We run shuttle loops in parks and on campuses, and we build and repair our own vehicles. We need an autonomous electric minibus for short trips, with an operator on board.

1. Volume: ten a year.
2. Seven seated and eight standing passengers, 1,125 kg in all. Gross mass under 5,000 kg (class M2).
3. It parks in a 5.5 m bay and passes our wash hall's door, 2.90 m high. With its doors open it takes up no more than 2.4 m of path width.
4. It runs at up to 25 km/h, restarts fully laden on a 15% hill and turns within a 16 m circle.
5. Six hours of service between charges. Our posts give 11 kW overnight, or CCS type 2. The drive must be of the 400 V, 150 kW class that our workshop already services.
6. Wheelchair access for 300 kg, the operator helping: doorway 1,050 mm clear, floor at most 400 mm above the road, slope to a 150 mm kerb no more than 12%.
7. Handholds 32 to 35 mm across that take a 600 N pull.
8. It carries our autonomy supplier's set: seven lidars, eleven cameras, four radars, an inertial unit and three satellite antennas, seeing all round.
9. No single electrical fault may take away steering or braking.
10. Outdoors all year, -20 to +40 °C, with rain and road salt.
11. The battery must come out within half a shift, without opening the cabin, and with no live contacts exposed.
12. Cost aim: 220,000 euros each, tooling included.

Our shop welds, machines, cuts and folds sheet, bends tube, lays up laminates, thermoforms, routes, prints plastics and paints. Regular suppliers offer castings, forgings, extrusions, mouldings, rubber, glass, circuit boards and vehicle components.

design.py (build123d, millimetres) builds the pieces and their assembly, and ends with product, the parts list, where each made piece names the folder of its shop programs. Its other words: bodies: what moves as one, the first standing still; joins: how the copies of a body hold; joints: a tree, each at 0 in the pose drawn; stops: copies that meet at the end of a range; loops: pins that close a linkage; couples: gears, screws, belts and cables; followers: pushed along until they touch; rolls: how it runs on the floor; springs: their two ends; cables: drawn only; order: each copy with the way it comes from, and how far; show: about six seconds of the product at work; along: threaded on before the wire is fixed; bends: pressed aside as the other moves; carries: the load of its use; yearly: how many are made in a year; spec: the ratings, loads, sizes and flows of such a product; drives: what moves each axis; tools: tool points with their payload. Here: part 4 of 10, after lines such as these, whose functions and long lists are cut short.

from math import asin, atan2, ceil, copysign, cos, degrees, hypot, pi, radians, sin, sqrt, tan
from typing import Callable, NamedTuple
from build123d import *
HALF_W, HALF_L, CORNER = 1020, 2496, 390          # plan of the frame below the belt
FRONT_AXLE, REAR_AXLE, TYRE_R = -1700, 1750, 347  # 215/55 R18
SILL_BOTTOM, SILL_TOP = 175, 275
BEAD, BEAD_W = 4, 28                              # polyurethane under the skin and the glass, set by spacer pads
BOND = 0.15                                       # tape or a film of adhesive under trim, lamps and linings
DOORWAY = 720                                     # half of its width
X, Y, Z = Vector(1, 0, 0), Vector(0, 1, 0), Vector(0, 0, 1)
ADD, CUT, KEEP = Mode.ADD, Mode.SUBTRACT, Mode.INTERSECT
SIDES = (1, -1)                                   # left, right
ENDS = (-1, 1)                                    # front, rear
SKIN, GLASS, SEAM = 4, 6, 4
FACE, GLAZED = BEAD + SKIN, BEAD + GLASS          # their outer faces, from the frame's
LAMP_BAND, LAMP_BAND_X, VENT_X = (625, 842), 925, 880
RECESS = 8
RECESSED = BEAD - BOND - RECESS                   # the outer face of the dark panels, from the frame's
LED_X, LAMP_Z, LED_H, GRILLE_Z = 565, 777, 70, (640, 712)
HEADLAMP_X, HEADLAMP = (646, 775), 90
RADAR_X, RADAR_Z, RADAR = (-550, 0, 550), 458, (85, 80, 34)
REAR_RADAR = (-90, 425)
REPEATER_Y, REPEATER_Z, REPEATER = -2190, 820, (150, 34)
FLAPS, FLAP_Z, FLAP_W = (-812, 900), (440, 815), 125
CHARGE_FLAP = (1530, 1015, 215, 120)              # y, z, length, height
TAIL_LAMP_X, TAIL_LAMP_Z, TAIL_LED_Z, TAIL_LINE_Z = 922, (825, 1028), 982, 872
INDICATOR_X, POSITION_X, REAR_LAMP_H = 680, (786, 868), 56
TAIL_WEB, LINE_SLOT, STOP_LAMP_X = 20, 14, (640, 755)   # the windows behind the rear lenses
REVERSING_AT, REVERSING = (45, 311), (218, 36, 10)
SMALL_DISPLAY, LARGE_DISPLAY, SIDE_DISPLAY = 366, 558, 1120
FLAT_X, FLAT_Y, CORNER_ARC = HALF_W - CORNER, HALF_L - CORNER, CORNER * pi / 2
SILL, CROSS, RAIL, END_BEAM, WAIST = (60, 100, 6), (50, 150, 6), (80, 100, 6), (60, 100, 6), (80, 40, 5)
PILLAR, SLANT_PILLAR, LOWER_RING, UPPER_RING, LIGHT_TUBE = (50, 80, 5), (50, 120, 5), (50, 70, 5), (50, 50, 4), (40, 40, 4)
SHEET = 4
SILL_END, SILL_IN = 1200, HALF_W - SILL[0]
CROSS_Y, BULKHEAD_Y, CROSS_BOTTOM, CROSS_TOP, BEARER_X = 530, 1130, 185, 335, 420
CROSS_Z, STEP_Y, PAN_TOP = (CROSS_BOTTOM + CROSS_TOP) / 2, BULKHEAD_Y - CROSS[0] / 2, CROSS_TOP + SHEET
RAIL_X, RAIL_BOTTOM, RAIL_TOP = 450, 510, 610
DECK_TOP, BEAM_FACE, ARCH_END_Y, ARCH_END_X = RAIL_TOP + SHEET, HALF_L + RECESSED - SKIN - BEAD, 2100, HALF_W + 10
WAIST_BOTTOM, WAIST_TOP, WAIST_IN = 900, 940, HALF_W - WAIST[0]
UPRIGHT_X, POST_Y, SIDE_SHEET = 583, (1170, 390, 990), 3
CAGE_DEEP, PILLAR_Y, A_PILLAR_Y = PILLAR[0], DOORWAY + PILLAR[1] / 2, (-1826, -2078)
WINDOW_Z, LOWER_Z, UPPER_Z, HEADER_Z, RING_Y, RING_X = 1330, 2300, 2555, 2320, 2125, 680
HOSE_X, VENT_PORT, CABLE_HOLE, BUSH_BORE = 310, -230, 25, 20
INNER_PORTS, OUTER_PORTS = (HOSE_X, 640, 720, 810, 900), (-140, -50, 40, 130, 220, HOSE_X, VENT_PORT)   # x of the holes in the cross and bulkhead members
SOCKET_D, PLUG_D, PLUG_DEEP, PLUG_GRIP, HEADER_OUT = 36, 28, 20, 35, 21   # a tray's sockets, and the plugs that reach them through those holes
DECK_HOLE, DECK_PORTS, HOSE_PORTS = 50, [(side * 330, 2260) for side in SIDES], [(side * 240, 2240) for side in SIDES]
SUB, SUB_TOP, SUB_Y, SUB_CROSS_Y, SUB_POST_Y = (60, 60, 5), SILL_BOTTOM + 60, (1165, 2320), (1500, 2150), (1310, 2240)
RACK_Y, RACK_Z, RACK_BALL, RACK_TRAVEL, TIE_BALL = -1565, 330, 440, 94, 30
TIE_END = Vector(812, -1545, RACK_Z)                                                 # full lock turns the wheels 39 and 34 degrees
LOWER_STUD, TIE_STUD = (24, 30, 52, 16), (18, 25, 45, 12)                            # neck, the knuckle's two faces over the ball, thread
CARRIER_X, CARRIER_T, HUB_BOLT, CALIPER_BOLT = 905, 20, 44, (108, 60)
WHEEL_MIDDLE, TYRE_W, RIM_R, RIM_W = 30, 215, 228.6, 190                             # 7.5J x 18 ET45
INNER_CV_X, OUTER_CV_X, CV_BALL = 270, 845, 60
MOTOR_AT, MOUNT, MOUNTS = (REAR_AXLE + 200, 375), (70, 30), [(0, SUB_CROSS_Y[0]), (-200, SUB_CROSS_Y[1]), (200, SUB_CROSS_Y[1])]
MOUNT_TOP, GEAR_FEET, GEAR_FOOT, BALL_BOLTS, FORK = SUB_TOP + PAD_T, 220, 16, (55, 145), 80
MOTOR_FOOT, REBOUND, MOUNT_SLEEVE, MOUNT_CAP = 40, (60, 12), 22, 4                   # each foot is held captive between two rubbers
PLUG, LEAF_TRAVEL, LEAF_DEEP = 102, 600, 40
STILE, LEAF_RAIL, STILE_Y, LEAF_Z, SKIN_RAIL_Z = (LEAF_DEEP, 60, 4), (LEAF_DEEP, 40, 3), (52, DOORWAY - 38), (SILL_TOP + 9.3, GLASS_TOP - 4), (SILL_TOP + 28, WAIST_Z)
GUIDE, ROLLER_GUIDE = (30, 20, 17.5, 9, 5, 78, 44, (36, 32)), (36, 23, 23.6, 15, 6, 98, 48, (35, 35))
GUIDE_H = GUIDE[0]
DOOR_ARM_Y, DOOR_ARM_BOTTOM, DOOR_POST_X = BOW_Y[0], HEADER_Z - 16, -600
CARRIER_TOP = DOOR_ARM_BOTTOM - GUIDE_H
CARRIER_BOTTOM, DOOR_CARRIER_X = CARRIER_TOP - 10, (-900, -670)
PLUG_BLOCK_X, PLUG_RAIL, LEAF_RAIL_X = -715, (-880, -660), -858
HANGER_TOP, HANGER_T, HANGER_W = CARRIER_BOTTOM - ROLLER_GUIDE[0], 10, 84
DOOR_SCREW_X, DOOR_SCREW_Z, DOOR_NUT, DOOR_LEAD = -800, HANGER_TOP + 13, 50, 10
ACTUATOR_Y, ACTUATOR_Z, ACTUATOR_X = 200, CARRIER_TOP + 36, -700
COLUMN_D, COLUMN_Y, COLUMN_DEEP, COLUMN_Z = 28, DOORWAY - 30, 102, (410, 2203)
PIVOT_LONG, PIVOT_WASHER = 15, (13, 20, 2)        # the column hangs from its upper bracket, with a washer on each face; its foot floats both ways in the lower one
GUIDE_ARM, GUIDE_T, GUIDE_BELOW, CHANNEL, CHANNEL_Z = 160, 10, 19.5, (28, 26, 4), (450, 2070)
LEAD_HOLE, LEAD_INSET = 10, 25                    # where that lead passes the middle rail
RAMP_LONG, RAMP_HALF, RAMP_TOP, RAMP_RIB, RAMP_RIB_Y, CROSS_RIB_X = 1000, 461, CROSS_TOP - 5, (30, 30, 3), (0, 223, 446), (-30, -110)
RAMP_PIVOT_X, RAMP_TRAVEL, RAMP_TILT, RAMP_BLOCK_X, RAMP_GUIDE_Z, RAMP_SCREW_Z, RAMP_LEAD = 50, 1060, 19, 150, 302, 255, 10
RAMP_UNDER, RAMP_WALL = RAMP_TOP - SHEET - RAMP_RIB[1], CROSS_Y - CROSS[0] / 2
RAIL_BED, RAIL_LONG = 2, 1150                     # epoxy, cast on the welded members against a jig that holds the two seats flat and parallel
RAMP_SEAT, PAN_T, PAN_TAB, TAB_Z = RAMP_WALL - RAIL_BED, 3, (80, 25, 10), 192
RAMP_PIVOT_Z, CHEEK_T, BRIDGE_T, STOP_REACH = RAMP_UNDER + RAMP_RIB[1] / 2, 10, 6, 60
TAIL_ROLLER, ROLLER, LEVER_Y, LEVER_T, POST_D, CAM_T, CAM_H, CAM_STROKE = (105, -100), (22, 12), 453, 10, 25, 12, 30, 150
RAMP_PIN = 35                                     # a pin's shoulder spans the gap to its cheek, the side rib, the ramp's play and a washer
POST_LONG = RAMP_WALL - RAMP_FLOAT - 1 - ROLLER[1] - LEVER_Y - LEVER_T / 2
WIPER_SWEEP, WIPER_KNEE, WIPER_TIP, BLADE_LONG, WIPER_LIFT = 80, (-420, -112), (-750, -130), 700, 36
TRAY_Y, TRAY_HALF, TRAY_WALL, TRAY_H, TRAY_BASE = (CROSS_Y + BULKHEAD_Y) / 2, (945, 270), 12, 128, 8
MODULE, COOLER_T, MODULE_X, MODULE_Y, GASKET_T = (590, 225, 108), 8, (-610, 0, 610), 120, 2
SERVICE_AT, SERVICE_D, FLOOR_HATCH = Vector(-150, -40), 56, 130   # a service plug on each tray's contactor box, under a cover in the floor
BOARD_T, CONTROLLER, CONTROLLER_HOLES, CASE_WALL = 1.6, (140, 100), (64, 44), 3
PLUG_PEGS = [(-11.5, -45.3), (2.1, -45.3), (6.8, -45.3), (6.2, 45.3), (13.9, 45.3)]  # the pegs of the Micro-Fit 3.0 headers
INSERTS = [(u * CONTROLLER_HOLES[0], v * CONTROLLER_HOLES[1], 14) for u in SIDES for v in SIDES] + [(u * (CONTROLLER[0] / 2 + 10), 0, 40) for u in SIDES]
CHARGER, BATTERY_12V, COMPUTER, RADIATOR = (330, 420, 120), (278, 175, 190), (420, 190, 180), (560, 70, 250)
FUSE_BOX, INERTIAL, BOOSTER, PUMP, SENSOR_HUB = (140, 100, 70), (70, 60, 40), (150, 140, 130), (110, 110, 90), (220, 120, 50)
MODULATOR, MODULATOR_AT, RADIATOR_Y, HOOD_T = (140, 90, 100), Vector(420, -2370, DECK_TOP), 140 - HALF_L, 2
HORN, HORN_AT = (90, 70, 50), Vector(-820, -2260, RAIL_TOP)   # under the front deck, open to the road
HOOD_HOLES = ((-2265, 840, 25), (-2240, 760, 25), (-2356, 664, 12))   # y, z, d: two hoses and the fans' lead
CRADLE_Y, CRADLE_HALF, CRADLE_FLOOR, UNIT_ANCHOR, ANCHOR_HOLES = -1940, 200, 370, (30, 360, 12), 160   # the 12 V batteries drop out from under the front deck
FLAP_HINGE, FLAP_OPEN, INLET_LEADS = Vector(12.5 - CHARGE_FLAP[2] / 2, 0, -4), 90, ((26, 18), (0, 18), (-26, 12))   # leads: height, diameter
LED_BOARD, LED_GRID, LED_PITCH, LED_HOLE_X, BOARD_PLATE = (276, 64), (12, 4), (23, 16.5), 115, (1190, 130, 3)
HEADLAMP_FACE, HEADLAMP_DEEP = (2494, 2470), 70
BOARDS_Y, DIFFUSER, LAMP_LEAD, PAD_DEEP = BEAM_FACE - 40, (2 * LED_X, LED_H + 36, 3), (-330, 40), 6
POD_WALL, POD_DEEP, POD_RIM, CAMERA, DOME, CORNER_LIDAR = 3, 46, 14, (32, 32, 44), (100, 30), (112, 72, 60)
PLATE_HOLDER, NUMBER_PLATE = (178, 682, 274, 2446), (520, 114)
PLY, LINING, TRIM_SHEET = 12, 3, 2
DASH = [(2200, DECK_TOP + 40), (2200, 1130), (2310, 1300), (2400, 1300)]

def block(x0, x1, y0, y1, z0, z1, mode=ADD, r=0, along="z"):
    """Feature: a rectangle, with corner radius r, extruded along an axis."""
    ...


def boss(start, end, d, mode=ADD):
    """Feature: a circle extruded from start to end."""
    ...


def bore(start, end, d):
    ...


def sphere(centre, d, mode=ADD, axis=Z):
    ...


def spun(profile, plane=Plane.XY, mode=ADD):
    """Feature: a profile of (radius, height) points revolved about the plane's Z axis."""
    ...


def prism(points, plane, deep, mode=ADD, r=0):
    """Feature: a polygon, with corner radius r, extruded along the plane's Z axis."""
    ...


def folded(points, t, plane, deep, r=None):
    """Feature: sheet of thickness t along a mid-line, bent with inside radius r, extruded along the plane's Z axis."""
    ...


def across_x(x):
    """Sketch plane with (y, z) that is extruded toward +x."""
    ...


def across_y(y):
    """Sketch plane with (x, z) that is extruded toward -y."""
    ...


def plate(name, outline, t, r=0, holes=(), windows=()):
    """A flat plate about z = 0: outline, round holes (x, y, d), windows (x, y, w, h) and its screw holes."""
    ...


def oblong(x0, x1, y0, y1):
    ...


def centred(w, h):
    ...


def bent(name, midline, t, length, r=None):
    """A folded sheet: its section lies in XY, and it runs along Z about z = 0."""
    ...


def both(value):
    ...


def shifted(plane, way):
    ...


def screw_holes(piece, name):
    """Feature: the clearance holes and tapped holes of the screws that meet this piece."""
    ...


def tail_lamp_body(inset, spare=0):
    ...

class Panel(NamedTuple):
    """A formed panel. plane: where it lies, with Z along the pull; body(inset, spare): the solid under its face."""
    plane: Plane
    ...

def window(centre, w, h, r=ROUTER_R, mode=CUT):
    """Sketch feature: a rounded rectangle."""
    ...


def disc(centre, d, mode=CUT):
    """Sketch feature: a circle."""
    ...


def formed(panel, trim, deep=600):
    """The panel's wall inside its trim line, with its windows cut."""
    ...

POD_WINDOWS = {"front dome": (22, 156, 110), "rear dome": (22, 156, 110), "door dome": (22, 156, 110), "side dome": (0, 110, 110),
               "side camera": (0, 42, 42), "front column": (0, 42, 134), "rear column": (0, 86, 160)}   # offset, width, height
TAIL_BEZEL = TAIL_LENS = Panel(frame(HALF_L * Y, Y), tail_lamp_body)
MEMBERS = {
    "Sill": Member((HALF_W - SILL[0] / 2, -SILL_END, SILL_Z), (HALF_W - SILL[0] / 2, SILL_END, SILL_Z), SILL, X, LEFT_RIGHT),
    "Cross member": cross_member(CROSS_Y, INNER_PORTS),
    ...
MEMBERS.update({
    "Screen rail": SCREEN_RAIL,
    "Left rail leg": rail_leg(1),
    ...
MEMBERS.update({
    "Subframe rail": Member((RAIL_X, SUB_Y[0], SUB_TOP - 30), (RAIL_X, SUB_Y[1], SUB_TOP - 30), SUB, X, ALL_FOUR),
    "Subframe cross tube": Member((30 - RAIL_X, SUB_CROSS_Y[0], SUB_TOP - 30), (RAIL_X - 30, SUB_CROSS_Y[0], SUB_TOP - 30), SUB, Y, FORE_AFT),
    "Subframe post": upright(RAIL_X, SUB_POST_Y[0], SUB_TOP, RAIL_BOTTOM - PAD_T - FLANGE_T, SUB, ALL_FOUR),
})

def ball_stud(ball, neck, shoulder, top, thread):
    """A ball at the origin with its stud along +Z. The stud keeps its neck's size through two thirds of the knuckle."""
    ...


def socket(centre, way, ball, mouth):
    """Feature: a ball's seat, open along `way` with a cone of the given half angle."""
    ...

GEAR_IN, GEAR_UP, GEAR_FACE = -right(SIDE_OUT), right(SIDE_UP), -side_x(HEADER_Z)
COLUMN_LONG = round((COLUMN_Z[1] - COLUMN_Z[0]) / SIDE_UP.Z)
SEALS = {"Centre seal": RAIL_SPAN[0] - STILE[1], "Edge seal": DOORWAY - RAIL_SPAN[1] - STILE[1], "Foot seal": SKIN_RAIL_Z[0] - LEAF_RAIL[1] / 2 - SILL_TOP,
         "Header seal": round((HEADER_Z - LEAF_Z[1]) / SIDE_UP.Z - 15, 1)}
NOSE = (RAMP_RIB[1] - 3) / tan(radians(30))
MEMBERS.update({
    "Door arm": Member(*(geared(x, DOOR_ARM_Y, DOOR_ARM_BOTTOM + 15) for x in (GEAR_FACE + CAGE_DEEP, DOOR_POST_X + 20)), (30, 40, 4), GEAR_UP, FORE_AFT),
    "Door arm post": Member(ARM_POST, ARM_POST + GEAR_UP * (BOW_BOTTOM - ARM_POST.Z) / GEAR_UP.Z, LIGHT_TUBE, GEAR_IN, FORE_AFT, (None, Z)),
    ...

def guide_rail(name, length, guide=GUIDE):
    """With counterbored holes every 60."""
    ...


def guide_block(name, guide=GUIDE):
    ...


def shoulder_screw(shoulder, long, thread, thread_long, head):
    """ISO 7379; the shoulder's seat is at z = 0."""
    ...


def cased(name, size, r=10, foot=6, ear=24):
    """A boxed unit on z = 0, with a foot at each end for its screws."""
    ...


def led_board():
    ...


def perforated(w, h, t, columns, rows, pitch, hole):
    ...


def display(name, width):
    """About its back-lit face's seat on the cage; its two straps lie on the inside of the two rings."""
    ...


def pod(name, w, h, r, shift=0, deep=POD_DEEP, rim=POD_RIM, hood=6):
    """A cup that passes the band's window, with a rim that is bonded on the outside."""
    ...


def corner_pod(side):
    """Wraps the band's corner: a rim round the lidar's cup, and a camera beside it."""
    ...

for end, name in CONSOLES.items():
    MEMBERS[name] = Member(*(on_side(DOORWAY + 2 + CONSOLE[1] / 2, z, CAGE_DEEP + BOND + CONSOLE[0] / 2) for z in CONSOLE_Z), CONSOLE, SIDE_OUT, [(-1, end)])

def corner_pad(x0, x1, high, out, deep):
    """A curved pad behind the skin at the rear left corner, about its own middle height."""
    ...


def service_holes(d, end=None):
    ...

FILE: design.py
def make_tyre():
    half, bead = TYRE_W / 2, RIM_W / 2
    with BuildPart() as tyre:
        with BuildSketch(shifted(Plane.XZ, Z * WHEEL_MIDDLE)) as section:
            with BuildLine():
                for s in SIDES:
                    Polyline((RIM_R + 16.5, s * bead), (RIM_R, s * bead), (RIM_R, s * (bead - 16)), (RIM_R + 50, s * (half - 12)), (TYRE_R - 30, s * (half - 20)), (TYRE_R - 16, s * (half - 40)), (TYRE_R - 16, 0))
                    ThreePointArc((RIM_R + 16.5, s * bead), (RIM_R + 60, s * half), (TYRE_R - 18, s * (half - 7)))
                    ThreePointArc((TYRE_R - 18, s * (half - 7)), (TYRE_R - 5, s * (half - 16)), (TYRE_R, s * (half - 32)))
                    Line((TYRE_R, s * (half - 32)), (TYRE_R, 0))
            make_face()
            with Locations([(TYRE_R, v) for v in (-54, -18, 18, 54)]):
                Rectangle(14, 8, mode=CUT)
        revolve(axis=Axis.Z)
        with BuildSketch(Plane.XY.offset(WHEEL_MIDDLE + half - 42)) as sipes:
            with PolarLocations(TYRE_R, 48):
                Rectangle(14, 5)
        extrude(amount=42, mode=CUT)
    return tyre.part


# ---- Steering
def make_steering_gear():
    half = RACK_BALL - 25 - RACK_TRAVEL
    with BuildPart() as gear:
        boss((-half, 0, 0), (half, 0, 0), 64)
        block(-110, -60, -155, 46, -48, 48, r=44, along="x")
        boss((-60, -105, 0), (130, -105, 0), 92)
        block(130, 190, -150, -60, -45, 45, r=12, along="x")
        for x in both(GEAR_FEET):
            block(x - 22, x + 22, -20, -SUB_CROSS_Y[0] - RACK_Y + 22, MOUNT_TOP - RACK_Z, MOUNT_TOP - RACK_Z + GEAR_FOOT, r=10)
            block(x - 22, x + 22, -20, 20, MOUNT_TOP - RACK_Z + 10, 0)
        bore((-half, 0, 0), (half, 0, 0), 30.1)
        screw_holes(gear, "Steering gear")
    return gear.part


def make_steering_rack():
    end = RACK_BALL - 25
    with BuildPart() as rack:
        boss((-end, 0, 0), (end, 0, 0), 30)
        for side in SIDES:
            boss((side * end, 0, 0), (side * (RACK_BALL + 7), 0, 0), 48)
            socket((side * RACK_BALL, 0, 0), side * X, TIE_BALL, 58)
    return rack.part


def make_tie_rod():
    long = (TIE_END - Vector(RACK_BALL, RACK_Y, RACK_Z)).length
    with BuildPart() as rod:
        sphere((0, 0, 0), TIE_BALL, axis=X)
        boss((0, 0, 0), (long - 70, 0, 0), 16)
        boss((long - 130, 0, -4), (long, 0, -4), 25)
        boss((long, 0, -21), (long, 0, 7), 44)
        socket((long, 0, 0), Z, TIE_BALL, 58)
    return rod.part


def make_tie_rod_stud():
    return ball_stud(TIE_BALL, *TIE_STUD)


# ---- Drive
def make_transaxle():
    """About the differential: two helical stages, motor and inverter."""
    y, z, feet = MOTOR_AT[0] - REAR_AXLE, MOTOR_AT[1] - TYRE_R, MOUNT_TOP + MOUNT[1] - TYRE_R
    with BuildPart() as unit:
        with BuildSketch(across_x(60)):
            with BuildLine() as gears:
                CenterArc((0, 0), 118, 0, 360)
                CenterArc((y, z), 128, 0, 360)
            make_hull(gears.edges())
        extrude(amount=120)
        boss((-INNER_CV_X + 60, 0, 0), (INNER_CV_X - 60, 0, 0), 100)
        boss((-230, y, z), (60, y, z), 250)
        for x in range(-200, 40, 40):
            boss((x, y, z), (x + 10, y, z), 264)
        block(-200, 170, -60, y + 90, z + 110, z + 205, r=25)
        for x, mount_y in MOUNTS:
            block(x - 35, x + 35, *sorted((mount_y - REAR_AXLE + copysign(35, mount_y - REAR_AXLE), y / 2 + copysign(y / 2 - 10, mount_y - REAR_AXLE))), feet, feet + MOTOR_FOOT, r=20)
            bore((x, mount_y - REAR_AXLE, feet), (x, mount_y - REAR_AXLE, feet + MOTOR_FOOT), MOUNT_SLEEVE + 10.1)
        for side in SIDES:
            bore((side * (INNER_CV_X - 60), 0, 0), (side * (INNER_CV_X - 130), 0, 0), 40.1)
            bore((side * (INNER_CV_X - 120), 0, 0), (side * (INNER_CV_X - 130), 0, 0), 50)
    return unit.part


def make_transaxle_output():
    """The differential's output with the plunging joint's cup; about the joint's centre, Z outward."""
    with BuildPart() as output:
        spun([(0, -129.5), (24, -129.5), (24, -120.1), (20, -120.1), (20, -59.9), (44, -59.9), (44, 30), (CV_BALL / 2 + 0.1, 30), (CV_BALL / 2 + 0.1, -45), (0, -45)])
    return output.part


def make_drive_shaft():
    long = OUTER_CV_X - INNER_CV_X
    with BuildPart() as shaft:
        boss((0, 0, 0), (0, 0, long), 28)
        for z, way in ((0, 1), (long, -1)):
            sphere((0, 0, z), CV_BALL)
            boot = [(r, z + way * (42 + 9 * k)) for k, r in enumerate((36, 42, 31, 37, 26, 32, 20, 17))]
            spun([(0, boot[0][1]), *boot, (0, boot[-1][1])])
    return shaft.part


def make_outer_joint():
    """The fixed constant-velocity joint and its splined stub; about its centre, Z outward."""
    seat = CARRIER_X - OUTER_CV_X - 20
    with BuildPart() as joint:
        spun([(0, -14), (42, -14), (42, 22), (30, seat), (13, seat), (13, seat + 74), (8, seat + 74), (8, seat + 100), (0, seat + 100)])
        socket((0, 0, 0), -Z, CV_BALL, 58)
    return joint.part


def make_drive_mount():
    r, hole = MOUNT[0] / 2, MOUNT_SLEEVE / 2
    with BuildPart() as mount:
        spun([(hole, 0), (r, 0), (r, 4), (r - 3, MOUNT[1] / 2), (r, MOUNT[1] - 4), (r, MOUNT[1]), (hole, MOUNT[1])])
    return mount.part


def make_rebound_pad():
    """On top of the transaxle's foot, with a spigot that lines the foot's hole."""
    (d, t), hole = REBOUND, MOUNT_SLEEVE / 2
    with BuildPart() as pad:
        spun([(hole, 2 - MOTOR_FOOT), (hole + 4, 2 - MOTOR_FOOT), (hole + 5, 4 - MOTOR_FOOT), (hole + 5, 0), (d / 2, 0), (d / 2, t), (hole, t)])
    return pad.part


def make_mount_sleeve():
    """The bolt clamps it to the subframe, and its cap takes the lift of the motor's torque."""
    top, r = MOUNT[1] + MOTOR_FOOT + REBOUND[1], MOUNT_SLEEVE / 2
    with BuildPart() as sleeve:
        spun([(7.5, 0), (r - 0.5, 0), (r, 0.5), (r, top), (REBOUND[0] / 2 + 2, top), (REBOUND[0] / 2 + 2, top + MOUNT_CAP), (7.5, top + MOUNT_CAP)])
    return sleeve.part


# ---- Door gear
def make_plug_rail():
    return guide_rail("Plug rail", PLUG_RAIL[1] - PLUG_RAIL[0])


def make_plug_block():
    return guide_block("Plug block")


def make_leaf_track():
    return guide_rail("Leaf track", 2 * DOORWAY - 30, ROLLER_GUIDE)


def make_leaf_block():
    return guide_block("Leaf block", ROLLER_GUIDE)

def make_door_carrier():
    x0, x1 = DOOR_CARRIER_X
    half = [(x0, DOORWAY - 12), (DOOR_SCREW_X + 35, DOORWAY - 12), (x1, DOOR_ARM_Y + 50)]
    return plate("Door carrier", half + [(x, -y) for x, y in half[::-1]], CARRIER_TOP - CARRIER_BOTTOM, 8)


def make_plug_actuator():
    """About its nose, with the rod along -X."""
    with BuildPart() as case:
        block(0, 230, -30, 30, -30, 30, r=8, along="x")
        block(80, 120, -60, 60, 22, 30, r=6)
        boss((150, 0, 0), (230, 0, 0), 60)
        bore((0, 0, 0), (20, 0, 0), 20.1)
        bore((20, 0, 0), (40.6 + PLUG, 0, 0), 30.1)
        screw_holes(case, "Plug actuator")
    return case.part


def make_plug_actuator_rod():
    with BuildPart() as rod:
        boss((-30, 0, 0), (20.3 + PLUG, 0, 0), 20)
        boss((20.3 + PLUG, 0, 0), (40.3 + PLUG, 0, 0), 30)
        block(-50, -20, -25, 25, CARRIER_TOP - ACTUATOR_Z, 15, r=5, along="x")
        screw_holes(rod, "Plug actuator rod")
    return rod.part


def make_door_motor():
    """The gearmotor between the screw's two threads, with the end bearings on one base strip."""
    top, near, far = CARRIER_BOTTOM - DOOR_SCREW_Z, STILE_Y[0] - DOOR_NUT / 2 - 0.2, STILE_Y[0] + DOOR_NUT / 2 + LEAF_TRAVEL + 0.2
    with BuildPart() as motor:
        block(-15, 15, -far - 20, far + 20, top - 3, top)
        block(-25, 60, -near, near, -12, top, r=6)
        boss((36, 0, -14), (190, 0, -14), 52)
        for end in ENDS:
            block(-15, 15, end * far, end * (far + 20), -12, top)
        bore((0, -far - 12, 0), (0, far + 12, 0), 12.1)
        screw_holes(motor, "Door motor")
    return motor.part


def make_door_screw():
    """Left and right hand, in one line."""
    near, far = STILE_Y[0] - DOOR_NUT / 2 - 0.1, STILE_Y[0] + DOOR_NUT / 2 + LEAF_TRAVEL + 0.1
    with BuildPart() as screw:
        boss((0, -far - 10, 0), (0, far + 10, 0), 12)
        for end in ENDS:
            boss((0, end * near, 0), (0, end * far, 0), 16)
    return screw.part


def make_door_nut():
    with BuildPart() as nut:
        block(-24, 24, -DOOR_NUT / 2, DOOR_NUT / 2, HANGER_TOP - DOOR_SCREW_Z, 12)
        bore((0, -DOOR_NUT, 0), (0, DOOR_NUT, 0), 16.1)
        screw_holes(nut, "Door nut")
    return nut.part


def make_leaf_hanger():
    x, z = GEAR_FACE + LEAF_DEEP + HANGER_T / 2, -HANGER_T / 2
    return bent("Leaf hanger", [(x, z - 122), (x, z), (DOOR_SCREW_X + 24, z)], HANGER_T, HANGER_W, 20)


def make_guide_channel():
    w, h, wall = CHANNEL
    with BuildPart() as channel:
        prism([(-w / 2, -h / 2), (wall - w / 2, -h / 2), (wall - w / 2, h / 2 - wall), (w / 2 - wall, h / 2 - wall), (w / 2 - wall, -h / 2), (w / 2, -h / 2), (w / 2, h / 2), (-w / 2, h / 2)],
              Plane.XY, STILE_Y[1] - STILE_Y[0] + STILE[1] + 10)
    return channel.part


def make_door_column():
    with BuildPart() as column:
        boss((0, 0, 0), (0, 0, COLUMN_LONG), COLUMN_D)
        screw_holes(column, "Door column")
    return column.part


def make_column_bracket():
    """About the column's axis; X points at the door pillar's face."""
    reach, near = COLUMN_DEEP - CAGE_DEEP, DOORWAY + 7 - COLUMN_Y
    return plate("Column bracket", [(reach, near), (reach, near + 64), (-18, 12), (-18, -18), (16, -18)], GUIDE_T, holes=[(0, 0, 12.2)])


def make_guide_arm():
    with BuildPart() as arm:
        with BuildSketch():
            with BuildLine():
                Polyline((0, 21), (GUIDE_ARM, 12), (GUIDE_ARM, -12), (0, -21), close=True)
            make_face()
            disc((0, 0), 42, ADD)
            disc((GUIDE_ARM, 0), 24, ADD)
            disc((0, 0), COLUMN_D + 0.3)
        extrude(amount=-GUIDE_T, dir=Z)
        screw_holes(arm, "Guide arm")
    return arm.part


def make_guide_pivot():
    return shoulder_screw(12, PIVOT_LONG, 10, 16, 18)


def make_pivot_washer():
    """ISO 7092, size 12."""
    hole, outside, t = PIVOT_WASHER
    with BuildPart() as washer:
        spun(oblong(hole / 2, outside / 2, 0, t))
    return washer.part


def make_guide_roller():
    with BuildPart() as roller:
        spun([(0, -GUIDE_T), (4, -GUIDE_T), (4, 0), (7, 0), (7, 10), (9.4, 10), (9.8, 15), (9.4, 20), (0, 20)])
    return roller.part


def door_seal(wide, long):
    """A hollow rubber section."""
    with BuildPart() as seal:
        with BuildSketch():
            RectangleRounded(LEAF_DEEP - 10, wide, 3)
            RectangleRounded(LEAF_DEEP - 16, wide - 4, 1, mode=CUT)
        extrude(amount=long)
    return seal.part


def make_centre_seal():
    return door_seal(SEALS["Centre seal"], MEMBERS["Centre stile"].length)


def make_edge_seal():
    return door_seal(SEALS["Edge seal"], MEMBERS["Outer stile"].length)


def make_foot_seal():
    return door_seal(SEALS["Foot seal"], DOORWAY - 1)


def make_header_seal():
    return door_seal(SEALS["Header seal"], 2 * DOORWAY - 1)


def make_leaf_lining():
    return plate("Leaf lining", centred(STILE_Y[1] - STILE_Y[0] + 50, WINDOW_Z - CHANNEL_Z[0]), 3, 10)


def make_lead_bush():
    return bush(LEAF_RAIL[1], LEAD_HOLE - 4, LEAD_HOLE)


def make_door_button():
    with BuildPart() as button:
        spun([(0, 0), (30, 0), (30, 3), (26, 7), (20, 7), (19, 5), (0, 5)])
    return button.part


# ---- Ramp
def make_ramp_rail():
    return guide_rail("Ramp rail", RAIL_LONG)


def make_rail_bed():
    return plate("Rail bed", centred(RAIL_LONG, GUIDE[1]), RAIL_BED)


def make_ramp_pan():
    """Closes the ramp's bay to the road; a hole at each outer corner drains it."""
    return plate("Ramp pan", oblong(2 - SILL_IN, BEARER_X - CROSS[0] / 2 - 2, *both(RAMP_WALL - 2)), PAN_T, 6, [(40 - SILL_IN, y, 10) for y in both(RAMP_WALL - 60)])


def make_pan_tab():
    return plate("Pan tab", centred(*PAN_TAB[:2]), PAN_TAB[2])


def make_ramp_block():
    return guide_block("Ramp block")


def make_ramp_cheek():
    """About the ramp's pivot, with the curved slot that ends its tilt."""
    low, high = SILL_TOP + 4 - RAMP_PIVOT_Z, RAMP_TOP - BRIDGE_T - RAMP_PIVOT_Z
    with BuildPart() as cheek:
        with BuildSketch() as flat:
            with Locations((-STOP_REACH - 16, low)):
                Rectangle(STOP_REACH + 16 + RAMP_BLOCK_X - RAMP_PIVOT_X + 60, high - low, align=Align.MIN)
            with BuildLine(mode=Mode.PRIVATE):
                path = CenterArc((0, 0), STOP_REACH, 180, RAMP_TILT)
            SlotArc(path, 8.3, mode=CUT)
        extrude(amount=CHEEK_T / 2, both=True)
        screw_holes(cheek, "Ramp cheek")
    return cheek.part


def make_ramp_bridge():
    return plate("Ramp bridge", oblong(RAMP_PIVOT_X + 22, RAMP_BLOCK_X + 60, *both(RAMP_SEAT - GUIDE_H - 3)), BRIDGE_T)


def make_ramp_deck():
    z, x = RAMP_TOP - SHEET / 2, RAMP_PIVOT_X - RAMP_LONG
    return bent("Ramp deck", [(RAMP_PIVOT_X + 15, z), (x + NOSE + 4, z), (x + 4, z - NOSE * tan(radians(30)))], SHEET, 2 * RAMP_HALF, 6)


def make_ramp_pin():
    return shoulder_screw(12, RAMP_PIN, 10, CHEEK_T, 18)


def make_tail_lever():
    """About the ramp's pivot; it is welded under the side rib and against its end."""
    (x, y), rib = TAIL_ROLLER, RAMP_RIB[1] / 2
    return plate("Tail lever", [(-45, -rib), (15, -rib), (15, 5), (40, -2), (x + 16, y + 12), (x + 16, y - 15), (x - 15, y - 15), (45, -45), (-20, -26), (-45, -20)], LEVER_T)


def make_roller_post():
    r = POST_D / 2
    with BuildPart() as post:
        spun([(0, 0), (r, 0), (r, POST_LONG - 1), (r - 1, POST_LONG), (0, POST_LONG)])
        screw_holes(post, "Roller post")
    return post.part


def make_tail_roller():
    d, wide = ROLLER
    with BuildPart() as roller:
        spun([(0, -14), (5, -14), (5, 0), (8, 0), (8, 0.6), (d / 2, 0.6), (d / 2, wide), (0, wide)])
    return roller.part


def make_cam_track():
    """In the frame's x and z. Its lower edge lies one roller radius over the roller's path."""
    home = Vector(RAMP_PIVOT_X, RAMP_PIVOT_Z) + Vector(TAIL_ROLLER)
    knee, end = home - X * (RAMP_TRAVEL - CAM_STROKE), Vector(RAMP_PIVOT_X - RAMP_TRAVEL, RAMP_PIVOT_Z) + Vector(TAIL_ROLLER).rotate(Axis.Z, RAMP_TILT)
    slope, r = atan2(end.Y - knee.Y, knee.X - end.X), ROLLER[0] / 2
    start, low, run = knee.X + r * tan(slope / 2), home.Y + r, knee.X - end.X + 12
    return plate("Cam track", [(home.X + 30, low), (home.X + 30, low + CAM_H), (start + 60, low + CAM_H), (start - 40, SILL_TOP), (start - run, SILL_TOP), (start - run, low + run * tan(slope)), (start, low)], CAM_T)


def make_ramp_motor():
    """About the screw's axis, from the floor bearer's face toward -X."""
    long = BEARER_X - CROSS[0] / 2 - RAMP_BLOCK_X - 40.2
    with BuildPart() as motor:
        block(-10, 0, -50, 50, -40, 40, r=8, along="x")
        boss((-long, 0, 0), (0, 0, 0), 62)
        bore((-long, 0, 0), (30 - long, 0, 0), 12.1)
        screw_holes(motor, "Ramp motor")
    return motor.part


def make_ramp_bearing():
    long = SILL_IN + RAMP_BLOCK_X - RAMP_TRAVEL - 10.2
    with BuildPart() as bearing:
        block(0, 10, -45, 45, -18, 14, r=6, along="x")
        block(0, long, -18, 18, -18, 14, r=6, along="x")
        bore((15, 0, 0), (long, 0, 0), 12.1)
        screw_holes(bearing, "Ramp bearing")
    return bearing.part


def make_ramp_screw():
    x0, x1 = RAMP_BLOCK_X - RAMP_TRAVEL - 10.1, RAMP_BLOCK_X + 40.1
    with BuildPart() as screw:
        boss((x0 - 22, 0, 0), (x1 + 28, 0, 0), 12)
        boss((x0, 0, 0), (x1, 0, 0), 20)
    return screw.part


def make_ramp_nut():
    top = RAMP_TOP - BRIDGE_T - RAMP_SCREW_Z
    with BuildPart() as nut:
        block(-10, 40, -20, 20, -20, top)
        block(-10, 40, -45, 45, top - 10, top, r=6)
        bore((-10, 0, 0), (40, 0, 0), 20.1)
        screw_holes(nut, "Ramp nut")
    return nut.part


# ---- Wiper, about its spindle on the glass
def make_wiper_motor():
    back = -GLAZED - CAGE_DEEP
    with BuildPart() as motor:
        block(-150, 40, -22, 8, back - 6, back, r=8)
        boss((0, -20, back - 50), (0, -20, back), 76)
        boss((-170, -48, back - 34), (0, -48, back - 34), 52)
        boss((0, 0, back), (0, 0, 12), 20)
        bore((0, 0, back - 30), (0, 0, 12), 12.1)
        bore((0, 0, back - 30), (0, 0, back - 19.8), 30)
        screw_holes(motor, "Wiper motor")
    return motor.part


def make_wiper_spindle():
    """With two flats for the arm."""
    back = -GLAZED - CAGE_DEEP
    with BuildPart() as spindle:
        spun([(0, back - 29.9), (14, back - 29.9), (14, back - 19.9), (6, back - 19.9), (6, 12.2), (9, 12.2), (9, WIPER_LIFT), (7, WIPER_LIFT), (7, WIPER_LIFT + 4.8), (5, WIPER_LIFT + 4.8),
              (5, WIPER_LIFT + 19), (0, WIPER_LIFT + 19)])
        for y in both(7.5):
            block(-10, 10, y - 2, y + 2, WIPER_LIFT, WIPER_LIFT + 5, CUT)
    return spindle.part


def make_wiper_arm():
    (x1, y1), (x2, y2) = WIPER_KNEE, WIPER_TIP
    with BuildPart() as arm:
        with BuildSketch():
            with BuildLine():
                Polyline((0, 12), (x1, y1 + 7), (x2 - 12, y2 + 6), (x2 - 12, y2 - 6), (x1, y1 - 7), (0, -12), close=True)
            make_face()
            Circle(17)
            with BuildSketch(mode=CUT):
                Circle(7.1)
                Rectangle(20, 11.2, mode=KEEP)
        extrude(amount=5, dir=Z)
        prism([(-22, 3), (0.45 * x1, 0.45 * y1 + 8), (0.45 * x1, 0.45 * y1 - 8), (-22, -15)], Plane.XY.offset(-12), 12)  # the hinged head with its spring
        screw_holes(arm, "Wiper arm")
    return arm.part


def make_wiper_blade():
    half = BLADE_LONG / 2
    with BuildPart() as blade:
        prism([(-4, 9), (-0.6, 5), (-0.6, 0), (0.6, 0), (0.6, 5), (4, 9), (4, 15), (-4, 15)], across_x(-half), BLADE_LONG)
        prism([(-half + 60, 14), (half - 60, 14), (60, WIPER_LIFT - 8), (45, WIPER_LIFT - BOND), (-15, WIPER_LIFT - BOND), (-60, WIPER_LIFT - 8)], across_y(5), 10)
        screw_holes(blade, "Wiper blade")
    return blade.part


# ---- Battery
def make_tray_base():
    return plate("Tray base", centred(2 * TRAY_HALF[0] + 20, BULKHEAD_Y - CROSS_Y + 44), TRAY_BASE, 10)


def tray_wall(name, long, ports=()):
    with BuildPart() as wall:
        block(-long / 2, long / 2, -TRAY_WALL / 2, TRAY_WALL / 2, 0, TRAY_H)
        for x in ports:
            bore((x, -TRAY_WALL, CROSS_Z - CROSS_BOTTOM), (x, TRAY_WALL, CROSS_Z - CROSS_BOTTOM), SOCKET_D)
        screw_holes(wall, name)
    return wall.part


def make_inner_tray_side():
    return tray_wall("Inner tray side", 2 * TRAY_HALF[0], INNER_PORTS)


def make_outer_tray_side():
    return tray_wall("Outer tray side", 2 * TRAY_HALF[0], OUTER_PORTS)


def make_tray_end():
    return tray_wall("Tray end", 2 * (TRAY_HALF[1] - TRAY_WALL))


def bush(length, bore_d, hole=CABLE_HOLE):
    """A flanged bush for a cable hole; without a bore it is a plug."""
    r = hole / 2
    with BuildPart() as piece:
        spun([(bore_d / 2, -length), (r - 0.6, -length), (r, 1.5 - length), (r, 0), (r + 3, 0), (r + 3, 1.5), (r + 2.5, 2), (bore_d / 2, 2)])
    return piece.part


def make_cable_bush():
    return bush(CROSS[0], BUSH_BORE)


def make_pillar_grommet():
    return bush(PILLAR[2] + 2, BUSH_BORE)


def make_deck_grommet():
    return bush(2 * SHEET, DECK_HOLE - 4, DECK_HOLE)


def make_blanking_plug():
    return bush(TRAY_WALL, 0)


def make_port_cap():
    return bush(TRAY_WALL, 0, SOCKET_D)


def make_burst_vent():
    with BuildPart() as vent:
        add(bush(TRAY_WALL + 2, 0, SOCKET_D))
        bore((0, 0, -4), (0, 0, 2), PLUG_D - 4)
    return vent.part


def tray_socket(reach):
    """Sealed in a tray's wall. It reaches in to the unit that it serves, and stands out so little that the tray drops past the frame."""
    with BuildPart() as body:
        add(bush(TRAY_HALF[1] - MODULE_Y - MODULE[1] / 2 - reach, 0, SOCKET_D))
        bore((0, 0, 2 - min(PLUG_DEEP, 35 - reach)), (0, 0, 2), PLUG_D)
    return body.part


def tray_plug(deep=PLUG_DEEP):
    """About its socket's seat; its grip lies outside the frame member."""
    r, out = PLUG_D / 2, TRAY_Y - TRAY_HALF[1] - RAMP_WALL
    with BuildPart() as plug:
        spun([(0, 2 - deep), (r - 1, 2 - deep), (r, 3 - deep), (r, out + 1), (r + 6, out + 1), (r + 6, out + PLUG_GRIP - 8), (r, out + PLUG_GRIP), (0, out + PLUG_GRIP)])
    return plug.part


def make_power_socket():
    return tray_socket(0.2)


def make_power_plug():
    return tray_plug()


def make_signal_socket():
    return tray_socket(0.2)


def make_signal_plug():
    return tray_plug()


def make_coolant_socket():
    return tray_socket(HEADER_OUT + 0.2)


def make_coolant_plug():
    return tray_plug(35 - HEADER_OUT - 0.2)


def tray_lid(name, end):
    return plate(name, centred(2 * TRAY_HALF[0], 2 * TRAY_HALF[1]), 3, 4, [(x, y - end * TRAY_Y, d) for x, y, d in service_holes(SERVICE_D + 4, end)])


def make_front_tray_lid():
    return tray_lid("Front tray lid", -1)


def make_rear_tray_lid():
    return tray_lid("Rear tray lid", 1)


def make_lid_gasket():
    """As squeezed down to its stops."""
    with BuildPart() as gasket:
        block(*both(TRAY_HALF[0]), *both(TRAY_HALF[1]), 0, GASKET_T)
        block(*both(TRAY_HALF[0] - TRAY_WALL), *both(TRAY_HALF[1] - TRAY_WALL), 0, GASKET_T, CUT)
        screw_holes(gasket, "Lid gasket")
    return gasket.part


def make_cooling_plate():
    """With a header for a hose at each long edge."""
    edge = MODULE_Y + MODULE[1] / 2
    with BuildPart() as cooler:
        block(*both(MODULE_X[2] + MODULE[0] / 2), *both(edge + 2), 0, COOLER_T, r=10)
        for end in ENDS:
            block(HOSE_X - 14, HOSE_X + 14, end * (edge + 1), end * (edge + HEADER_OUT), 0, CROSS_Z - CROSS_BOTTOM + 14, r=4)
        screw_holes(cooler, "Cooling plate")
    return cooler.part


def tray_unit(name):
    w, d, h = MODULE
    with BuildPart() as unit:
        block(-w / 2, w / 2, -d / 2, d / 2, 0, h, r=6)
        for side in SIDES:
            block(side * (w / 2 - 26), side * (w / 2 + 20), -20, 20, 29, h, CUT, 8)
            block(side * (w / 2 - 60), side * (w / 2 - 20), 50, 90, h, h + 6, r=6)
        screw_holes(unit, name)
    return unit.part


def make_battery_module():
    return tray_unit("Battery module")


def make_contactor_box():
    """The collar round its service plug seals against the tray's lid."""
    top = TRAY_H + GASKET_T - COOLER_T
    with BuildPart() as box:
        add(tray_unit("Contactor box"))
        boss(SERVICE_AT + Z * MODULE[2], SERVICE_AT + Z * top, SERVICE_D + 20)
        bore(SERVICE_AT + Z * (top - 30), SERVICE_AT + Z * top, SERVICE_D - 12)
    return box.part


def make_service_plug():
    """Pulling it opens the tray's string of modules; about the collar's top."""
    with BuildPart() as plug:
        boss((0, 0, -30), (0, 0, 0), SERVICE_D - 12.1)
        boss((0, 0, 0), (0, 0, 6), SERVICE_D)
        block(-24, 24, -5, 5, 4, 18, r=4, along="y")
        block(-16, 16, -5, 5, 6, 13, CUT, 2, "y")
    return plug.part


def make_floor_cover():
    """Pushed into the floor board, with a finger well; about the floor's face."""
    r = FLOOR_HATCH / 2
    with BuildPart() as cover:
        spun([(0, -PLY), (r - 1, -PLY), (r, 2 - PLY), (r, 0), (r + 10, 0), (r + 7, 2), (0, 2)])
        block(-25, 25, -12, 12, -8, 2, CUT, 10)
    return cover.part


def make_battery_monitor():
    return cased("Battery monitor", (MODULE[0] - 52, 160, 50), foot=29)


# ---- Power units and control
def make_charger():
    return cased("Charger", CHARGER)


def make_unit_anchor():
    return plate("Unit anchor", centred(*UNIT_ANCHOR[:2]), UNIT_ANCHOR[2], 5)


def make_battery_cradle():
    top, low = RAIL_TOP - UNIT_ANCHOR[2] - SHEET / 2, CRADLE_FLOOR - SHEET / 2
    half = [(CRADLE_HALF + 48, top), (CRADLE_HALF, top), (CRADLE_HALF, low)]
    return bent("Battery cradle", half + [(-x, z) for x, z in half[::-1]], SHEET, UNIT_ANCHOR[1] - 10, 6)


def make_auxiliary_battery():
    return cased("Auxiliary battery", BATTERY_12V)


def make_computer():
    return cased("Computer", COMPUTER)


def make_fuse_box():
    return cased("Fuse box", FUSE_BOX)


def make_sensor_hub():
    return cased("Sensor hub", SENSOR_HUB)


def make_inertial_unit():
    return cased("Inertial unit", INERTIAL, 6)


def make_horn():
    with BuildPart() as horn:
        add(cased("Horn", HORN))
        spun([(0, HORN[2] - 25), (8, HORN[2] - 25), (28, HORN[2]), (0, HORN[2])], mode=CUT)
    return horn.part


def make_brake_booster():
    with BuildPart() as unit:
        add(cased("Brake booster", BOOSTER))
        boss((0, 0, 130), (0, 0, 200), 80)
        boss((0, 0, 90), (-140, 0, 90), 50)
    return unit.part


def make_brake_modulator():
    with BuildPart() as unit:
        add(cased("Brake modulator", MODULATOR))
        boss((0, 0, MODULATOR[2]), (0, 0, MODULATOR[2] + 60), 70)
    return unit.part


def make_radiator():
    with BuildPart() as unit:
        add(cased("Radiator", RADIATOR, 6))
        for x in both(RADIATOR[0] / 4):
            boss((x, RADIATOR[1] / 2, RADIATOR[2] / 2), (x, RADIATOR[1] / 2 + 45, RADIATOR[2] / 2), 230)
            bore((x, RADIATOR[1] / 2 + 10, RADIATOR[2] / 2), (x, RADIATOR[1] / 2 + 45, RADIATOR[2] / 2), 218)
            boss((x, RADIATOR[1] / 2, RADIATOR[2] / 2), (x, RADIATOR[1] / 2 + 40, RADIATOR[2] / 2), 80)
        screw_holes(unit, "Radiator")
    return unit.part


def make_radiator_hood():
    """Between the board plate and the dash: it leads the grille's air through the radiator and out through the deck, apart from the cabin."""
    x, top, y0, y1 = RADIATOR[0] / 2 + HOOD_T / 2, DECK_TOP + RADIATOR[2] + HOOD_T / 2, BOARD_PLATE[2] + 0.5 - BOARDS_Y, -DASH[0][0] - TRIM_SHEET
    with BuildPart() as hood:
        folded([(-x, DECK_TOP + 0.5), (-x, top), (x, top), (x, DECK_TOP + 0.5)], HOOD_T, across_y(y1), y1 - y0)
        block(*both(x + 5), RADIATOR_Y - 32, RADIATOR_Y + 32, DECK_TOP, DECK_TOP + 7, CUT)
        for y, z, d in HOOD_HOLES:
            bore((-x - 5, y, z), (5 - x, y, z), d)
        screw_holes(hood, "Radiator hood")
    return hood.part


def make_coolant_pump():
    with BuildPart() as unit:
        add(cased("Coolant pump", PUMP, 30))
        boss((0, 0, 90), (0, 0, 220), 100)
    return unit.part


def make_controller_board():
    with BuildPart() as board:
        with BuildSketch():
            RectangleRounded(*CONTROLLER, 3)
            with GridLocations(2 * CONTROLLER_HOLES[0], 2 * CONTROLLER_HOLES[1], 2, 2):
                Circle(1.6, mode=CUT)
            with Locations(PLUG_PEGS):
                Circle(1.5, mode=CUT)
        extrude(amount=BOARD_T)
    return board.part


def make_controller_case():
    """Open at the top; the cables come in through its notches."""
    x, y = CONTROLLER[0] / 2 + 12, CONTROLLER[1] / 2 + 12
    with BuildPart() as case:
        block(-x - CASE_WALL, x + CASE_WALL, -y - CASE_WALL, y + CASE_WALL, 0, 40, r=8)
        block(-x - 28, x + 28, -20, 20, 0, 6, r=6)
        block(-x, x, -y, y, CASE_WALL, 40, CUT, 5)
        for side in SIDES:
            block(-55, 55, side * y, side * (y + CASE_WALL), 16, 40, CUT)
        for u, v, top in INSERTS:
            boss((u, v, CASE_WALL), (u, v, top), 9)
            bore((u, v, top), (u, v, top - 7), 4)
        screw_holes(case, "Controller case")
    return case.part


def make_cable_entry():
    """Fills a notch of the controller's case; each cable pierces it."""
    return plate("Cable entry", centred(110, 24), CASE_WALL, holes=[(x, -5.5, 8) for x in (-10, 0, 10)])


def make_threaded_insert():
    with BuildPart() as insert:
        spun([(1.5, 0), (2, 0), (2, -6), (1.5, -6)])
    return insert.part


def make_controller_lid():
    return plate("Controller lid", centred(CONTROLLER[0] + 36, CONTROLLER[1] + 30), 2, 8)


def make_inlet_box():
    """Behind the charge flap; Z is outward. It has a recess for the hinge, and holes for three cables."""
    _, z, w, h = CHARGE_FLAP
    with BuildPart() as box:
        block(-w / 2 - 7, w / 2 + 5, WAIST_TOP + BOND - z, h / 2 + 5, -72, -1, r=4)
        block(-w / 2 + 36, w / 2 - 24, 4 - h / 2, h / 2 - 4, -68, 0, CUT, 10)
        block(-w / 2 - 4, 40 - w / 2, -h / 2 - 1, h / 2 + 1, -18, 0, CUT)
        bore((w / 2 - 10, 0, -4.1), (w / 2 - 10, 0, 0), 12.1)
        for v, d in INLET_LEADS:
            bore((w / 2 - 25, v, -57), (w / 2 + 5, v, -57), d + 1)
        for v in both(14):
            bore((FLAP_HINGE.X + 9, v, -25), (FLAP_HINGE.X + 9, v, -18), 4)
        screw_holes(box, "Inlet box")
    return box.part


def make_flap_hinge():
    """The fixed leaf and the pin, about the hinge's axis; the open flap lies against its knuckles."""
    with BuildPart() as hinge:
        block(-3, 15, -20, 20, -14, -11)
        for end in ENDS:
            block(-3, 3, end * 7.1, end * 20, -11, 0)
            boss((0, end * 7.1, 0), (0, end * 20, 0), 5.9)
        boss((0, -8, 0), (0, 8, 0), 3)
        screw_holes(hinge, "Flap hinge")
    return hinge.part


def make_flap_hinge_leaf():
    with BuildPart() as leaf:
        block(0, 40, -7, 7, 1, 2.95)
        boss((0, -7, 0), (0, 7, 0), 5.8)
        bore((0, -7, 0), (0, 7, 0), 3.06)
    return leaf.part


def make_flap_magnet():
    with BuildPart() as magnet:
        boss((0, 0, 0), (0, 0, 3), 12)
    return magnet.part


def make_charge_inlet():
    """Combined charging system, type 2."""
    with BuildPart() as inlet:
        block(-64, 64, -45, 45, 0, 18, r=10)
        boss((18, 0, 18), (18, 0, 58), 66)
        block(-52, -16, -32, 32, 18, 58, r=17)
        for k in range(6):
            bore((18 + 18 * cos(k * pi / 3), 18 * sin(k * pi / 3), 30), (18 + 18 * cos(k * pi / 3), 18 * sin(k * pi / 3), 58), 10)
        for y in both(14):
            bore((-34, y, 30), (-34, y, 58), 18)
        screw_holes(inlet, "Charge inlet")
    return inlet.part


def make_charge_flap():
    return plate("Charge flap", centred(*CHARGE_FLAP[2:]), 3, 12, [(CHARGE_FLAP[2] / 2 + 3, -30, 22)])


def make_service_flap():
    return plate("Service flap", centred(FLAP_W, FLAP_Z[1] - FLAP_Z[0]), FACE, 8)


# ---- Lamps
def make_board_plate():
    """At the rear; its lower part, between the lamp uprights, carries the light strip."""
    (w, h, t), low = BOARD_PLATE, TAIL_LINE_Z - TAIL_LED_Z
    half = [(UPRIGHT_X - 20, low), (UPRIGHT_X - 20, -h / 2), (w / 2, -h / 2), (w / 2, h / 2)]
    return plate("Board plate", half + [(-x, y) for x, y in half[::-1]], t, holes=[(0, 54, 12), (UPRIGHT_X - 60, low + 31, 12)])


def make_front_board_plate():
    """It shuts the grille's air out of the cabin, and lets it into the radiator's hood."""
    (w, _, t), low = BOARD_PLATE, DECK_TOP - LAMP_Z
    return plate("Front board plate", oblong(*both(w / 2), low, low + RADIATOR[2] + 6), t, holes=[(*LAMP_LEAD, 10)], windows=[(0, low + 58, RADIATOR[0] - 10, 92)])


def make_lamp_seal():
    """The wall of the front lamp, from the board plate to the diffuser."""
    w, h, t = DIFFUSER
    with BuildPart() as seal:
        block(*both(w / 2), *both(h / 2), 0, BEAM_FACE + BEAD - BOND - t - BOARDS_Y, r=8)
        block(*both(w / 2 - 6), *both(h / 2 - 6), 0, BEAM_FACE - BOARDS_Y + BEAD, CUT, 3)
    return seal.part


def make_white_led_board():
    return led_board()


def make_red_led_board():
    return led_board()


def make_lamp_diffuser():
    return plate("Lamp diffuser", centred(*DIFFUSER[:2]), DIFFUSER[2])


def make_lamp_mask():
    return perforated(2 * LED_X - 14, LED_H - 1, 2, 4 * LED_GRID[0], LED_GRID[1], LED_PITCH, 14)


def make_grille():
    return perforated(2 * LED_X, GRILLE_Z[1] - GRILLE_Z[0] + 12, 2, 4 * LED_GRID[0], 3, (LED_PITCH[0], 19), 14)


def make_headlamp():
    half = HEADLAMP / 2
    with BuildPart() as lamp:
        block(-half, half, -half, half, 0, HEADLAMP_DEEP - 3, r=24)
        block(12 - half, half - 12, 12 - half, half - 12, 0, HEADLAMP_DEEP - 1, r=14)
        sphere((0, 0, HEADLAMP_DEEP - 26), 60)
        screw_holes(lamp, "Headlamp")
    return lamp.part


def make_headlamp_ring():
    half = HEADLAMP / 2
    with BuildPart() as ring:
        block(3 - half, half - 3, 3 - half, half - 3, HEADLAMP_DEEP - 3, HEADLAMP_DEEP + 1, r=22)
        block(12 - half, half - 12, 12 - half, half - 12, HEADLAMP_DEEP - 3, HEADLAMP_DEEP + 1, CUT, 14)
    return ring.part


def make_lamp_bracket():
    return bent("Lamp bracket", [(45, 1.5), (1.5, 1.5), (1.5, LAMP_Z - DECK_TOP + 22)], 3, 76, 5)


def make_repeater():
    with BuildPart() as lamp:
        block(-REPEATER[0] / 2, REPEATER[0] / 2, -REPEATER[1] / 2, REPEATER[1] / 2, -24, 6, r=7.85)
        boss((0, -30, 4 - CORNER), (0, 30, 4 - CORNER), 2 * CORNER, KEEP)
        for x in range(-48, 49, 24):
            block(x - 2, x + 2, -12, 12, -1 - x * x / (2 * CORNER) + 3, 8, CUT)
    return lamp.part


def rear_lamp(x0, x1):
    """One lens of the rear corner lamp."""
    with BuildSketch() as trim:
        window(((INDICATOR_X - 100 + POSITION_X[1]) / 2, 0), POSITION_X[1] - INDICATOR_X + 100, REAR_LAMP_H, 7.85, ADD)
        with Locations(((x0 + x1) / 2, 0)):
            Rectangle(x1 - x0, 2 * REAR_LAMP_H, mode=KEEP)
    return formed(Panel(shifted(TAIL_BEZEL.plane, Z * TAIL_LINE_Z), tail_lamp_body), trim.sketch)


def make_rear_indicator():
    return rear_lamp(INDICATOR_X - 101, POSITION_X[0])


def make_position_lamp():
    return rear_lamp(POSITION_X[0], POSITION_X[1] + 1)


def make_stop_lamp():
    return corner_pad(STOP_LAMP_X[0] - 6, STOP_LAMP_X[1] + 8, LED_H, BEAD - BOND, PAD_DEEP)


def make_tail_light_strip():
    with BuildPart() as strip:
        block(*both(INDICATOR_X - 130), *both(LINE_SLOT / 2), 0, 5)
    return strip.part


def make_reversing_lamp():
    w, h, deep = REVERSING
    with BuildPart() as lamp:
        block(*both(w / 2), *both(h / 2), 0, deep, r=8)
        chamfer(lamp.edges().group_by(Axis.Z)[-1], 2)
    return lamp.part


def make_front_indicator():
    """Behind the dots at the lamp band's corner."""
    return corner_pad(HEADLAMP_X[1] + 53, HEADLAMP_X[1] + 99, HEADLAMP, RECESSED - SKIN - BOND, PAD_DEEP)


def make_fascia_backing():
    """Closes the rows of dots under the headlamps."""
    return corner_pad(FLAT_X + 4, VENT_X + 4, GRILLE_Z[1] - GRILLE_Z[0], RECESSED - SKIN - BOND, 3)

def make_spacer_strip():
    return plate("Spacer strip", centred(600, 56), RECESS)


def make_plate_holder():
    x0, x1, top, y = PLATE_HOLDER
    z = SILL_BOTTOM - FACE - BOND - 1.5
    return bent("Plate holder", [(1.5 - y, top), (1.5 - y, z), (160 - y, z)], 3, x1 - x0, 4)


def make_number_plate():
    return plate("Number plate", centred(*NUMBER_PLATE), 2, 10)


# ---- Displays and sensors
def make_small_display():
    return display("Small display", SMALL_DISPLAY)


def make_large_display():
    return display("Large display", LARGE_DISPLAY)


def make_side_display():
    return display("Side display", SIDE_DISPLAY)


def make_dome_pod():
    shift, w, h = POD_WINDOWS["front dome"]
    return pod("Dome pod", w, h, h / 2 - 0.5, shift, 24, 8, 10)


def make_side_dome_pod():
    _, w, h = POD_WINDOWS["side dome"]
    return pod("Side dome pod", w, h, h / 2 - 0.5, 0, 24, 8, 10)


def make_camera_pod():
    return pod("Camera pod", *POD_WINDOWS["side camera"][1:], 7, deep=36, hood=10)


def make_front_column_pod():
    return pod("Front column pod", *POD_WINDOWS["front column"][1:], 7, deep=36, rim=22, hood=10)


def make_rear_column_pod():
    return pod("Rear column pod", *POD_WINDOWS["rear column"][1:], 7, deep=36, hood=10)


def make_left_corner_pod():
    return corner_pod(1)


def make_right_corner_pod():
    return corner_pod(-1)


def make_camera():
    w, h, deep = CAMERA
    with BuildPart() as camera:
        block(-w / 2, w / 2, -h / 2, h / 2, 0, deep - 16, r=8)
        spun([(0, 0), (11, 0), (11, deep), (8, deep), (8, deep - 2), (0, deep - 1)])
        screw_holes(camera, "Camera")
    return camera.part


def make_dome_lidar():
    d, high = DOME
    with BuildPart() as lidar:
        boss((0, 0, 0), (0, 0, high), d)
        chamfer(lidar.edges().group_by(Axis.Z)[-1], 4)
        sphere((0, 0, high + 12), d - 24)
        screw_holes(lidar, "Dome lidar")
    return lidar.part


def make_corner_lidar():
    w, h, deep = CORNER_LIDAR
    with BuildPart() as lidar:
        block(-w / 2, w / 2, -h / 2, h / 2, 0, deep + 14, r=14)
        fillet(lidar.edges().group_by(Axis.Z)[-1], 10)
        block(14 - w / 2, w / 2 - 14, 14 - h / 2, h / 2 - 14, deep + 12, deep + 14, CUT, 8)
        screw_holes(lidar, "Corner lidar")
    return lidar.part


def make_rear_lidar():
    with BuildPart() as lidar:
        block(-37, 37, -38, 38, 0, 40, r=6)
        boss((0, -36, 40), (0, 36, 40), 72)
        screw_holes(lidar, "Rear lidar")
    return lidar.part


def make_radar():
    w, h, deep = RADAR
    with BuildPart() as radar:
        block(-w / 2, w / 2, -h / 2, h / 2, 0, deep, r=8)
        chamfer(radar.edges().group_by(Axis.Z)[-1], 2)
        screw_holes(radar, "Radar")
    return radar.part


def make_radar_plate():
    return plate("Radar plate", oblong(-45, 45, REAR_RADAR[1] - 25 - RAIL_BOTTOM, 0), SHEET, windows=[(0, -46, 20, 56)])
